We need a miniature ball screw with a flanged nut for the slides in our small CNC machines, XY tables and lab instruments. Plan on 20,000 a year, at a middle price: it has to position well, but it isn't a precision-instrument part. The controllers are already set for 2 mm of travel a turn, right hand. I want at least 25 mm of usable stroke from a screw no longer than 100 mm overall. Travel accuracy is grade C7 (0.05 mm in 300 mm), with axial play no more than 0.05 mm.

It pushes 400 N in normal work, either way, at up to 100 mm/s, from a motor that gives 0.2 N m. It also has to survive a 2,210 N static shove in either direction. The motor holds position, and the carriage runs on its own guides, so it keeps the nut square and stops it turning. Everything sits indoors under the machine's cover, at -10 to 80 °C.

The neighbours are fixed. At the drive end there are two 706 angular contact bearings (6 x 17 x 6 mm each), a 4 mm spacer and an M6 x 0.5 locknut, then a 5 mm clamp coupling that grips 7 mm of shaft. At the far end there is one 606 bearing (6 x 17 x 6 mm), held by a standard DIN 471 circlip. The carriage has a 14 H7 bore with a sharp mouth, and four M3 tapped holes on a 21 mm circle, 30° each side of the long axis. There's room for a flange of 30 x 20 mm and a nut 18 mm long overall.

The designer's answer:

**What the loads ask for**

- Working torque: 400 N x 2 mm / (2π x 0.9) = 141 N mm, taking 90% efficiency for rolling balls. The motor gives 200.
- Speed: 100 mm/s at 2 mm a turn is 3,000 rpm.
- The 2,210 N shove sizes the balls, the bearing shoulder and the locknut thread. It comes both ways, so both flanks of the groove count.

**Fitting a ball track between a 6 mm bearing and a 14 mm bore**

1. **The screw is 8 mm, with the ball centres on an 8.2 mm circle.** The bearings fix the journals at 6 mm and the carriage fixes the barrel at 14 mm.
   - With a 7 mm screw the balls would reach in to 6.0 mm. No loading sleeve could then pass between them and the support journal.
   - A 10 mm screw would move the return pockets out by 1 mm and leave under 0.2 mm of barrel behind them.
   - At 8 mm the balls reach in to 7.0 mm, and at least 0.97 mm of barrel stays behind each pocket.

2. **The balls are 1.2 mm.** With 1.588 mm balls and the same rounded crests, the crest rounds of neighbouring turns would run into each other at a 2 mm lead. Static capacity falls roughly with ball diameter, so 1.0 mm balls would fall short of 2,210 N.

3. **Both grooves are gothic arches.** Each has two 0.64 mm arcs, 0.53 of the ball's diameter, touching the ball at 45°. One nut then takes thrust both ways with 0.03 mm of play. With a single round arc the nut would have to shift before the balls reached a useful contact angle. A relief 0.4 mm wide in the floor clears the ball by 0.05 mm and holds grease.

**Bringing the balls back inside a closed barrel**

4. **Deflectors return the balls after each turn.**
   - A return tube goes in from outside, so it would cut a slot in the surface that locates the nut.
   - A drilled return hole with end caps fits the 2.25 mm wall outside the groove, but leaves under 0.5 mm each side of a 1.3 mm hole. It also adds two precise caps.
   - A deflector lifts each ball over one crest into the previous turn and stays inside the nut.

5. **There are three circuits of 21 balls.** About 264° of each turn carries load, 19 mm of the balls' 26.7 mm loop: 3 x 21 x 19 / 26.7 gives 45 loaded balls. At 2,210 N each bears 2,210 / (45 x sin 45°) = 69 N on average. I estimate the limit for this ball and groove at 76 N. Two circuits would put 104 N on each ball. The deflectors stand 120° apart, so the unloaded arcs cancel round the nut.

6. **The pockets are blind and cut from the bore.** Through windows would be easier to mill, but they would break the ground barrel. A 6.35 mm keyseat cutter goes down the 8.5 mm bore and cuts 1.58 mm deep, which leaves 0.1 mm beside a 3 mm neck. The pockets are 3.6 mm wide. Another 0.3 mm a side would almost break into the next loaded groove.

7. **Each deflector locates itself on the groove.** Two wings, rounded like the balls, seat in the idle groove on each side of the circuit and set the channel level with the track. The body has 0.1 mm of gap all round for retaining compound, so the pocket walls don't decide its position.

**The shaft from end to end**

8. **Length.** Between the bearing shoulders lie 2 mm of full collar, 4 mm of spanner flats, 29.5 mm of stroke and the 16 mm nut, 51.5 mm in all. The fixed end adds 21 mm, the drive stub 8.5 mm and the support journal 9 mm. The total is 90 mm.

9. **Fixed end.** Bearings and spacer take 16 of the 21 mm, which leaves 5 mm of thread for the locknut. At 2,210 N the M6 x 0.5 root carries 2,210 / 22.8 mm² = 97 MPa. The collar face, with a 0.3 mm corner on the bearing ring, carries 2,210 / 11.1 mm² = 199 MPa. Normalised C45 yields at about 340 MPa, so it bears the shove alone. The locknut's clamp load comes on top, so its tightening torque has to be worked out against that limit before release.

10. **End of the groove.** At the collar the groove rises 0.6 mm over 150° and so leaves the surface gradually. At the support end it runs straight out, so the nut can be wound on there.

**The nut's seat**

11. The flange is 27 x 4 mm, 18 mm across flats, with four 3.4 mm holes. A 0.2 mm undercut at the barrel's root lets it sit flat on the sharp mouth of the bore.

**Making 20,000 sets a year**

- **Screw shaft, C45.** Turn the ends and chase the groove on the lathe, mill the flats, induction harden, lap the groove, then grind journals and collar between centres. Rolling would be quicker, but there are no dies for this groove. This route asks for centre holes and reliefs at the ground shoulders. The locknut thread stays soft.
- **Ball nut, 16MnCr5.** Turn, bore and chase from bar in one chucking, mill flats, holes and pockets, carburise, lap the groove, then grind barrel and seat. The groove runs right through, so the lap can too.
- **Deflector, 17-4PH, 60,000 a year.** Metal injection moulding suits an S-shaped channel in a piece 7 mm long. The channel is open along the mould's pull, with 3° of draft.
- **Bought:** 1.2 mm bearing-steel balls, graded from 1.192 to 1.200 mm, and grease.

**Putting it together**

1. Wash the pieces, gauge both grooves over balls and choose the ball grade that sets the play.
2. Pass each deflector down the bore and push it out into its pocket on a drop of retaining compound. A mandrel holds all three while they cure.
3. Grease the groove and lay 21 balls in each circuit, held by a loading sleeve. Leave the groove between circuits empty.
4. Slip the sleeve over the support journal, up to the thread's end, and screw the shaft in from the barrel's end.
5. Run the full stroke, feel for tight spots and measure the play.

**Check against the brief**

- 2 mm a turn, right hand: met.
- Stroke of 25 mm: met. The bare nut has 29.5 mm; the 3 mm heads of its M3 screws face the far bearing and leave 26.5 mm, less running clearance.
- Length under 100 mm: met, 90 mm.
- Nut and flange room: met, 16 mm long and 27 x 18 mm.
- Bearings, spacer, locknut, circlip, coupling, bore and bolt circle: met, with 6 h6 journals, the 5 mm of M6 x 0.5, a 5.7 x 0.85 mm circlip groove 6 mm from its shoulder, a 5 h6 stub 8.5 mm long, a 14 h6 barrel and holes on 21 mm.
- Play of 0.05 mm: 0.03 mm by design; to be tested on every unit.
- Grade C7: set as the lead tolerance; to be tested on lapped shafts.
- 400 N from 0.2 N m: 141 N mm worked out; efficiency to be tested.
- 100 mm/s and -10 to 80 °C: to be tested, with the grease and the bond.
- 2,210 N static: not shown. It is 69 N a ball on average against an estimated 76 N; the worst ball's share under the groove and lead tolerances, and the limit at C45's hardness, have to be worked out, then tested.
- Middle price and 20,000 a year: not costed or timed. Chasing and lapping are the slow steps; their hours and cost at that volume must be known before release.

**Weak spots**

- The static margin needs a square nut. If the carriage lets it tilt, one ball could pass its limit.
- The wall between a pocket and the next loaded groove is about 0.3 mm at its thinnest corner, and carburising hardens it right through. The first hardened nuts must be examined there for cracks, and the pockets masked from the carburising if any show.
- Balls fit only after lapping, so the groove's final size depends on careful gauging.
- There are no stops. About 1.5 mm below the stroke the balls reach the run-out and would wedge; about 4 mm above it they start to leave the thread. The machine's limit switches and buffers must act first. Whether they can stop the carriage from 100 mm/s within that 1.5 mm is a question for the buyer, still open.
- There are no wipers. The machine's cover keeps dirt out, and grease goes on by hand.
- Thrust can turn the screw backward, so it relies on the motor to hold. On an upright slide a power cut would let the carriage drop, perhaps on a hand. The screw can therefore be released for level slides only; on an upright or sloping one it mustn't be used unless the motor has a brake that grips without power. A 400 N load turns the screw back with at most 400 N x 2 mm / 2π = 127 N mm, so the brake must hold at least 200, which leaves some to stop a moving carriage. Motor and brake belong to the machine, so the drawing and a leaflet in each box must state this condition. Neither is in the model yet, and the buyer has still to say whether any slide is upright.

design.py (build123d, millimetres) builds the pieces and their assembly, and ends with product, the parts list, where each made piece names the folder of its shop programs.

FILE: design.py
"""Miniature ball screw, 8 x 2, right hand, with a flanged nut and three one-turn ball circuits."""

from math import cos, radians, sin, sqrt, tan

from build123d import *


# Ball track: a gothic arch in shaft and nut. In its section, x is the radius and y runs along the axis.
LEAD = 2
BALL_D, TRACK_R = 1.2, 4.1  # the balls and the circle of their centres
ARCH_R, CONTACT = 0.64, 45  # each arc, and the contact angle under thrust
FOOT, FLANK = 26, 65  # the slopes at which an arc begins and ends
ROOT_W, ROOT_SLOPE = 0.4, 60  # a relief between the arcs holds grease and keeps the balls off the floor
PLAY = 0.03  # along the axis; it is set at assembly by the choice of graded balls
TRACK_BAND = 0.01  # limits of each ball circle, on the tight side, so that the balls bear inside the arcs
CREST_R = 0.3  # the balls climb this round into the deflectors
ARCH_RISE = (ARCH_R - BALL_D / 2) * cos(radians(CONTACT))  # from the ball's centre to an arc's: across the axis,
ARCH_SIDE = (ARCH_R - BALL_D / 2) * sin(radians(CONTACT)) - PLAY / 4  # and along it

# Screw shaft, from the drive end up
STUB_D, STUB_L = 5, 8.5  # h6, for a clamp coupling
LOCK_D, LOCK_PITCH, LOCK_L = 6, 0.5, 7.5  # ISO fine thread M6 x 0.5, for the bearing locknut
# ISO 15 bearings: one 606 at the supported end; two 706 at the fixed end, clamped through the support unit's 4 mm spacer
JOURNAL_D, FIXED_L, SUPPORT_L = 6, 21, 9  # h6
SCREW_D, COLLAR_L, THREAD_L = 8, 8, 43.5
FLATS_AF, FLATS_L = 6, 4  # for an ISO 691 spanner
CLIP_D, CLIP_W, CLIP_AT = 5.7, 0.85, 6  # DIN 471 circlip groove for a 6 mm shaft: 5.7 h10, 0.8 to 0.94 wide
RELIEF_D, RELIEF_W = 5.8, 0.8  # for the grinding wheel
CENTRE_D, PILOT_D, PILOT_L = 2.12, 1, 1.9  # DIN 332 A centre holes
CHAMFER, EDGE = 0.5, 0.2
COLLAR_Z = STUB_L + FIXED_L
FLATS_Z = COLLAR_Z + COLLAR_L / 2
SHOULDER_Z = COLLAR_Z + COLLAR_L + THREAD_L
LENGTH = SHOULDER_Z + SUPPORT_L
REAR, GROOVE_Z = 90, 38  # angle and height at which the groove meets the collar
RUN_OUT, RUN_OUT_LIFT = 150, 0.6  # there it rises out of the shaft over so many degrees

# Ball nut, from the barrel's end up
BARREL_D, NUT_L = 14, 16  # h6, for an ISO 286 H7 housing
FLANGE_D, FLANGE_T, FLANGE_AF = 27, 4, 18
UNDERCUT = 0.2  # depth and radius at the barrel's root, so that the flange seats on a sharp housing mouth
BOLT_D, BOLT_CIRCLE, BOLT_ANGLE = 3.4, 21, 30  # ISO 273 holes for M3
BORE_D = 8.5
CIRCUITS, BALLS = 3, 21  # balls in each circuit
# The barrel is closed, so the deflectors lie in blind pockets, cut from the bore like Woodruff keyseats
POCKET_D, POCKET_W, POCKET_X = 6.35, 3.6, 2.65  # a 1/4 in cutter; the width, and the centre off the axis
POCKET_Z, POCKET_STEP = NUT_L // 2, 360 / CIRCUITS  # evenly spaced, so that the unloaded arcs cancel
SEAT_Z = NUT_L - FLANGE_T
BOLT_ANGLES = [side + way * BOLT_ANGLE for side in (0, 180) for way in (-1, 1)]
POCKETS = [(REAR + k * POCKET_STEP, POCKET_Z + k * LEAD * (1 + POCKET_STEP / 360)) for k in (-1, 0, 1)]
NUT_GROOVE_Z = POCKET_Z - 4.5 * LEAD  # a pocket straddles a land; the groove starts at the rear, under the nut
NUT_Z = GROOVE_Z + 3 * LEAD - NUT_GROOVE_Z

# Deflector
FACE_R = 4.18  # clear of the crests and the collar
BOND = 0.1  # gap in the pocket for retaining compound
CHANNEL_D, CHANNEL_ANGLE, CHANNEL_DRAFT = 1.3, 33, 3  # width, and half its angle round the screw
MOUTH_ANGLE, FLARE = 48, 0.08  # each side of the channel widens toward its mouths
HEADROOM = 0.03  # more depth where the balls cross the crest
WING_ANGLE, WING_SPAN = 65, 7

SHAFT, NUT = -1, 1  # the way from the ball to each groove's floor


def arch_point(way, slope, radius=ARCH_R):
    """The point of a groove's upper arc where it has this slope."""
    return Vector(TRACK_R + way * (radius * cos(radians(slope)) - ARCH_RISE), radius * sin(radians(slope)) - ARCH_SIDE)


def root_point(way):
    """The upper corner of the relief in a groove's floor."""
    foot = arch_point(way, FOOT)
    return Vector(foot.X + way * (foot.Y - ROOT_W / 2) * tan(radians(ROOT_SLOPE)), ROOT_W / 2)


CREST = arch_point(SHAFT, FLANK, ARCH_R + CREST_R)  # centre of the crest's round


def circuit_point(angle, headroom=0):
    """A ball's centre, so many degrees from its deflector. There it rides over the crest along an S, one lead back."""
    shift = -LEAD / 2 * sin(radians(90 * max(-1, min(angle / CHANNEL_ANGLE, 1))))
    to_crest = max(CREST.Y - (LEAD / 2 - abs(shift)), 0)
    r = max(CREST.X + sqrt((CREST_R + BALL_D / 2 + PLAY / 4) ** 2 - to_crest**2), TRACK_R)
    r += headroom * sqrt(1 - (2 * shift / LEAD) ** 2)
    return Vector(r, 0, shift + LEAD * angle / 360).rotate(Axis.Z, angle)


def place(angle, z):
    return Pos(0, 0, z) * Rot(0, 0, angle)


def helical(section, turns=1):
    """A section through the axis, swept up the helix."""
    return Solid.sweep(Plane.XZ * section, Helix(LEAD, LEAD * turns, TRACK_R).edge(), is_frenet=True)


def groove_section(way):
    """The ball groove: rounded crests on the shaft, relieved edges in the nut."""
    root, foot, rim = root_point(way), arch_point(way, FOOT), arch_point(way, FLANK)
    with BuildSketch() as section:
        with BuildLine():
            Polyline((root.X, 0), root, foot)
            RadiusArc(foot, rim, -way * ARCH_R)
            if way == SHAFT:
                edge = RadiusArc(rim, CREST + (CREST_R, 0), -CREST_R)
            else:
                edge = PolarLine(rim, ARCH_R / 2, 90 + ROOT_SLOPE)
            end = edge @ 1
            Polyline(end, (end.X - way * EDGE, end.Y), (end.X - way * EDGE, 0))
            mirror(about=Plane.XZ)
        make_face()
    return section.face()


def return_channel():
    """A U along the balls' way, open along the mould's pull."""
    with BuildPart() as channel:
        for angle in range(-MOUTH_ANGLE - 4, MOUTH_ANGLE + 5, 4):
            at, along = circuit_point(angle, HEADROOM), circuit_point(angle + 1, HEADROOM) - circuit_point(angle - 1, HEADROOM)
            flare = FLARE * max(abs(angle) - CHANNEL_ANGLE, 0) / (MOUTH_ANGLE - CHANNEL_ANGLE)
            r = CHANNEL_D / 2 + flare
            x, y = r * cos(radians(CHANNEL_DRAFT)), r * sin(radians(CHANNEL_DRAFT))
            with BuildSketch(Plane(at, along.cross(Vector(1, 0, 0)), along) * Pos(0, flare)):
                with BuildLine():
                    ThreePointArc((x, -y), (0, -r), (-x, -y))
                    Polyline((-x, -y), (-x - 2 * y, 2 * x - y), (x + 2 * y, 2 * x - y), (x, -y))
                make_face()
        loft()
    return channel.part


def make_screw_shaft():
    stub, lock, journal, screw, relief, clip = (d / 2 for d in (STUB_D, LOCK_D, JOURNAL_D, SCREW_D, RELIEF_D, CLIP_D))
    clip_z, groove = SHOULDER_Z + CLIP_AT, groove_section(SHAFT)
    turn, start = helical(groove), place(REAR + RUN_OUT / 2, LEAD * RUN_OUT / 720)
    with BuildPart() as shaft:
        with BuildSketch(Plane.XZ):
            Polygon((0, 0), (stub - CHAMFER, 0), (stub, CHAMFER), (stub, STUB_L),
                    (lock - LOCK_PITCH, STUB_L), (lock, STUB_L + LOCK_PITCH),
                    (journal, COLLAR_Z - RELIEF_W), (relief, COLLAR_Z - RELIEF_W), (relief, COLLAR_Z),
                    (screw - EDGE, COLLAR_Z), (screw, COLLAR_Z + EDGE), (screw, SHOULDER_Z - EDGE), (screw - EDGE, SHOULDER_Z),
                    (relief, SHOULDER_Z), (relief, SHOULDER_Z + RELIEF_W), (journal, SHOULDER_Z + RELIEF_W),
                    (journal, clip_z), (clip, clip_z), (clip, clip_z + CLIP_W), (journal, clip_z + CLIP_W),
                    (journal, LENGTH - CHAMFER), (journal - CHAMFER, LENGTH), (0, LENGTH), align=None)
        revolve(axis=Axis.Z)
        # Centre holes
        with Locations(Pos(0, 0, LENGTH), Rot(180, 0, 0)):
            CounterSinkHole(PILOT_D / 2, CENTRE_D / 2, PILOT_L, counter_sink_angle=60)
        # Spanner flats
        with Locations((0, 0, FLATS_Z)), PolarLocations(FLATS_AF / 2, 2, REAR):
            Box(SCREW_D, SCREW_D, FLATS_L, align=(Align.MIN, Align.CENTER, Align.CENTER), mode=Mode.SUBTRACT)
        # Ball groove and its run-out; chased and lapped for want of rolling dies
        for z in range(GROOVE_Z, int(SHOULDER_Z) + 1, LEAD):
            add(Pos(0, 0, z) * start * turn, mode=Mode.SUBTRACT)
        loft([Pos(0, 0, GROOVE_Z) * start * place(-angle, -LEAD * angle / 360) * Pos(RUN_OUT_LIFT * angle / RUN_OUT, 0) * (Plane.XZ * groove)
              for angle in range(0, RUN_OUT + 1, 10)], mode=Mode.SUBTRACT)
    return shaft.part


def make_ball_nut():
    bore, barrel, flange, turn = BORE_D / 2, BARREL_D / 2, FLANGE_D / 2, helical(groove_section(NUT))
    with BuildPart() as nut:
        with BuildSketch(Plane.XZ) as section:
            Polygon((bore, 0), (barrel, 0), (barrel, SEAT_Z - RELIEF_W), (barrel - UNDERCUT, SEAT_Z - RELIEF_W / 2),
                    (barrel - UNDERCUT, SEAT_Z), (flange, SEAT_Z), (flange, NUT_L), (bore, NUT_L), align=None)
            chamfer([v for v in section.vertices() if v.X == bore or v.Y == NUT_L], CHAMFER)
            chamfer([v for v in section.vertices() if (v.X, v.Y) in ((barrel, 0), (flange, SEAT_Z))], EDGE)
            fillet([v for v in section.vertices() if (v.X, v.Y) == (barrel - UNDERCUT, SEAT_Z)], UNDERCUT)
        revolve(axis=Axis.Z)
        # Flats with broken corners, and bolt holes
        with BuildSketch() as outline:
            Circle(flange + EDGE / 2)
            Rectangle(2 * FLANGE_D, FLANGE_AF, mode=Mode.INTERSECT)
            chamfer(outline.vertices(), CHAMFER)
        extrude(amount=NUT_L, mode=Mode.INTERSECT)
        with Locations([place(angle, NUT_L) * Pos(BOLT_CIRCLE / 2, 0) for angle in BOLT_ANGLES]):
            CounterSinkHole(BOLT_D / 2, BOLT_D / 2 + EDGE, counter_sink_angle=90)
        # Ball groove, right through; lapped after hardening for want of a thread grinder
        for z in range(int(NUT_GROOVE_Z) - LEAD, NUT_L + 1, LEAD):
            add(place(REAR, z) * turn, mode=Mode.SUBTRACT)
        # Deflector pockets
        with Locations([place(*pocket) * Pos(POCKET_X, 0) for pocket in POCKETS]):
            Cylinder(POCKET_D / 2, POCKET_W, mode=Mode.SUBTRACT)
    return nut.part


def make_deflector():
    """The screw's axis is z; the deflector stands on +x, over the middle of a land."""
    rod = helical(Pos(TRACK_R, LEAD / 2) * Circle(BALL_D / 2).face(), WING_ANGLE / 360)
    wing, channel = split(rod, Plane.XZ.offset(-WING_SPAN / 2)), return_channel()
    with BuildPart() as deflector:
        with Locations((POCKET_X, 0)):
            Cylinder(POCKET_D / 2 - BOND, POCKET_W - 2 * BOND, rotation=(0, 0, 180))
        chamfer(deflector.edges().filter_by(GeomType.CIRCLE), EDGE)
        # The wings seat like balls in idle turns of the nut's groove: they alone set the channel level with it
        add([wing, wing.rotate(Axis.X, 180)])
        Cylinder(FACE_R, NUT_L, rotation=(0, 0, 180), mode=Mode.SUBTRACT)
        add(channel, mode=Mode.SUBTRACT)
    return deflector.part


def make_ball():
    with BuildPart() as ball:
        Sphere(BALL_D / 2)
    return ball.part


if __name__ == "__main__":
    deflector, ball = make_deflector(), make_ball()
    seats = [place(angle, NUT_Z + z) for angle, z in POCKETS]
    circuit = Spline([circuit_point(angle) for angle in range(-CHANNEL_ANGLE, 360 - CHANNEL_ANGLE, 3)], periodic=True)
    balls = [(seat * Pos(circuit @ (k / BALLS))).position for seat in seats for k in range(BALLS)]
    assembly = Compound(children=[
        Location((0, 0, 0)) * make_screw_shaft(),  # Screw shaft-1
        Location((0, 0, NUT_Z)) * make_ball_nut(),  # Ball nut-1
        *[seat * deflector for seat in seats],  # Deflector
        *[Location(at) * ball for at in balls],  # Ball
    ])

    deflector_names = [f"Deflector-{k + 1}" for k in range(CIRCUITS)]
    ball_names = [f"Ball-{k + 1}" for k in range(CIRCUITS * BALLS)]
    # Down until the barrel is level with the spanner flats; up until the flange is level with the thread's end.
    # A bare ball screw has no stops: the machine's limit switches and buffers end the stroke. The balls have 1.5 of
    # full groove to spare below it and 4 above; there the nut winds off, and keeps its balls only on a loading sleeve.
    down, up = (360 * (z - NUT_Z) / LEAD for z in (FLATS_Z + FLATS_L / 2, SHOULDER_Z - NUT_L))
    # Both ball tracks, gauged over balls against the datums. Graded balls take up the size of the ball circle.
    track = {"d": 2 * TRACK_R, "arch": [ARCH_R - TRACK_BAND / 2, ARCH_R + TRACK_BAND / 2], "roundness": 0.005, "run_out": 0.02, "ra": 0.2}
    product = {
        "name": "Miniature ball screw 8 x 2 with flanged nut",
        "yearly": 20000,
        "pieces": {
            "Screw shaft": {"folder": "screw_shaft", "material": "steel C45", "finish": "polished steel",
                            "threads": [{"male": True, "d": LOCK_D, "pitch": LOCK_PITCH, "from": [0, 0, STUB_L], "to": [0, 0, STUB_L + LOCK_L]}]},
            "Ball nut": {"folder": "ball_nut", "material": "case-hardening steel 16MnCr5", "finish": "ground steel"},
            "Deflector": {"folder": "deflector", "material": "stainless steel 17-4PH", "finish": "stainless steel"},
            "Ball": {"bought": f"BALL {BALL_D}"},  # bearing steel, graded from 1.192 to 1.2 to set the play
        },
        "bodies": {"shaft": ["Screw shaft-1"], "nut": ["Ball nut-1", *deflector_names, *ball_names]},
        "joins": [[name, "Ball nut-1", "glue"] for name in deflector_names],  # a drop of retaining compound on the washed pocket's floor
        "joints": [{"name": "travel", "type": "screw", "on": "shaft", "moves": "nut", "at": [0, 0, NUT_Z], "axis": [0, 0, 1],
                    "pitch": LEAD, "range": [down, up], "comes_out": True}],
        # Deflectors, then balls go in from the bore. A mandrel seats the deflectors while they cure; grease and a sleeve
        # hold the balls until the shaft is in
        "order": [{"put": ["Ball nut-1"]},
                  *[{"put": [name], "path": [Vector(-POCKET_X, 0).rotate(Axis.Z, angle), [0, 0, -NUT_L]]}
                    for name, (angle, z) in zip(deflector_names, POCKETS)],
                  *[{"put": [name], "path": [[-at.X, -at.Y, 0], [0, 0, NUT_L]]} for name, at in zip(ball_names, balls)],
                  {"put": ["Screw shaft-1"], "from": [0, 0, -1], "travel": LENGTH - NUT_Z + 1, "lead": LEAD, "at": [0, 0, 0]}],
        "show": [{"move": {"travel": up}, "seconds": 2}, {"move": {"travel": down}, "seconds": 3}, {"move": {"travel": 0}, "seconds": 1}],
        "spec": {"size": [FLANGE_D, FLANGE_AF, LENGTH], "grams": 46, "rpm": 3000, "celsius": [-10, 80],
                 # Working thrust; the 200 N mm are those of the machine's motor, which is not part of the product
                 "work": [{"drive": "travel", "by": "motor", "out": "travel", "travel": LEAD * (up - down) / 360, "newtons": 400, "rated": 200}],
                 # Static rating, both ways
                 "loads": [{"on": "Ball nut-1", "newtons": 2210, "way": [0, 0, way], "at": [0, 0, NUT_Z + SEAT_Z]} for way in (-1, 1)],
                 "mates": [["Screw shaft-1", "shaft seat 606", [0, 0, SHOULDER_Z], [0, 0, 1]],
                           ["Screw shaft-1", "shaft seat 706", [0, 0, COLLAR_Z], [0, 0, -1]],
                           ["Screw shaft-1", f"M{LOCK_D}x{LOCK_PITCH}"], ["Screw shaft-1", f"clamp coupling {STUB_D}"],
                           ["Ball nut-1", "ball nut 8"], ["Ball nut-1", f"PCD {BOLT_CIRCLE}"]]},
        "tolerances": {
            "Screw shaft": {"general": "ISO 2768-mK", "datums": [[0, (SCREW_D + JOURNAL_D) / 4, COLLAR_Z], [JOURNAL_D / 2, 0, COLLAR_Z - 5]],
                            "track": {**track, "size": [0, TRACK_BAND], "lead": "grade C7, 0.05 in 300"},
                            "features": [*[{"at": [d / 2, 0, z], "size": "h6", "position": 0.02, "ra": 0.4}
                                           for d, z in ((JOURNAL_D, COLLAR_Z - 5), (JOURNAL_D, SHOULDER_Z + 3), (STUB_D, STUB_L / 2))],
                                         {"at": [0, SCREW_D / 2, GROOVE_Z + 10.5 * LEAD], "size": "h8", "position": 0.02, "ra": 0.2},
                                         {"at": [CLIP_D / 2, 0, SHOULDER_Z + CLIP_AT + CLIP_W / 2], "size": "h10"},
                                         *[{"at": [r, 0, SHOULDER_Z + z], "place": 0.025} for r, z in (
                                             (JOURNAL_D / 2 + EDGE, 0), *(((CLIP_D + JOURNAL_D) / 4, CLIP_AT + w) for w in (0, CLIP_W)))]]},
            "Ball nut": {"general": "ISO 2768-mK", "datums": [[BOLT_CIRCLE / 2, 0, SEAT_Z], [0, -BARREL_D / 2, SEAT_Z / 2]],
                         "track": {**track, "size": [-TRACK_BAND, 0], "lead": "0.004 over the three circuits"},
                         "features": [{"at": [0, -BARREL_D / 2, SEAT_Z / 2], "size": "h6", "ra": 0.8},
                                      {"at": [0, BORE_D / 2, POCKET_Z - 3 * LEAD], "size": "H8", "position": 0.02, "ra": 0.2},
                                      # Each pocket's walls, gauged from the groove
                                      *[{"at": Vector(POCKET_X + POCKET_D / 2 - CHAMFER, 0, z + side * POCKET_W / 2).rotate(Axis.Z, angle), "place": 0.05}
                                        for angle, z in POCKETS for side in (-1, 1)],
                                      *[{"at": Vector(BOLT_CIRCLE / 2, 0, NUT_L - FLANGE_T / 2).rotate(Axis.Z, angle), "position": 0.2}
                                        for angle in BOLT_ANGLES]]},
            "Deflector": {"general": "ISO 2768-fH", "profile": "channel and wings within 0.02 of each other",
                          "datums": [[FACE_R + CHAMFER, 0, BOND - POCKET_W / 2]],
                          "features": [{"at": [FACE_R + CHAMFER, 0, POCKET_W / 2 - BOND], "place": 0.04}]}},
        "stands": False,
        "mounted": ["Screw shaft-1"],  # it turns in the machine's bearings
        "part_of": "linear axis of a small machine",
    }
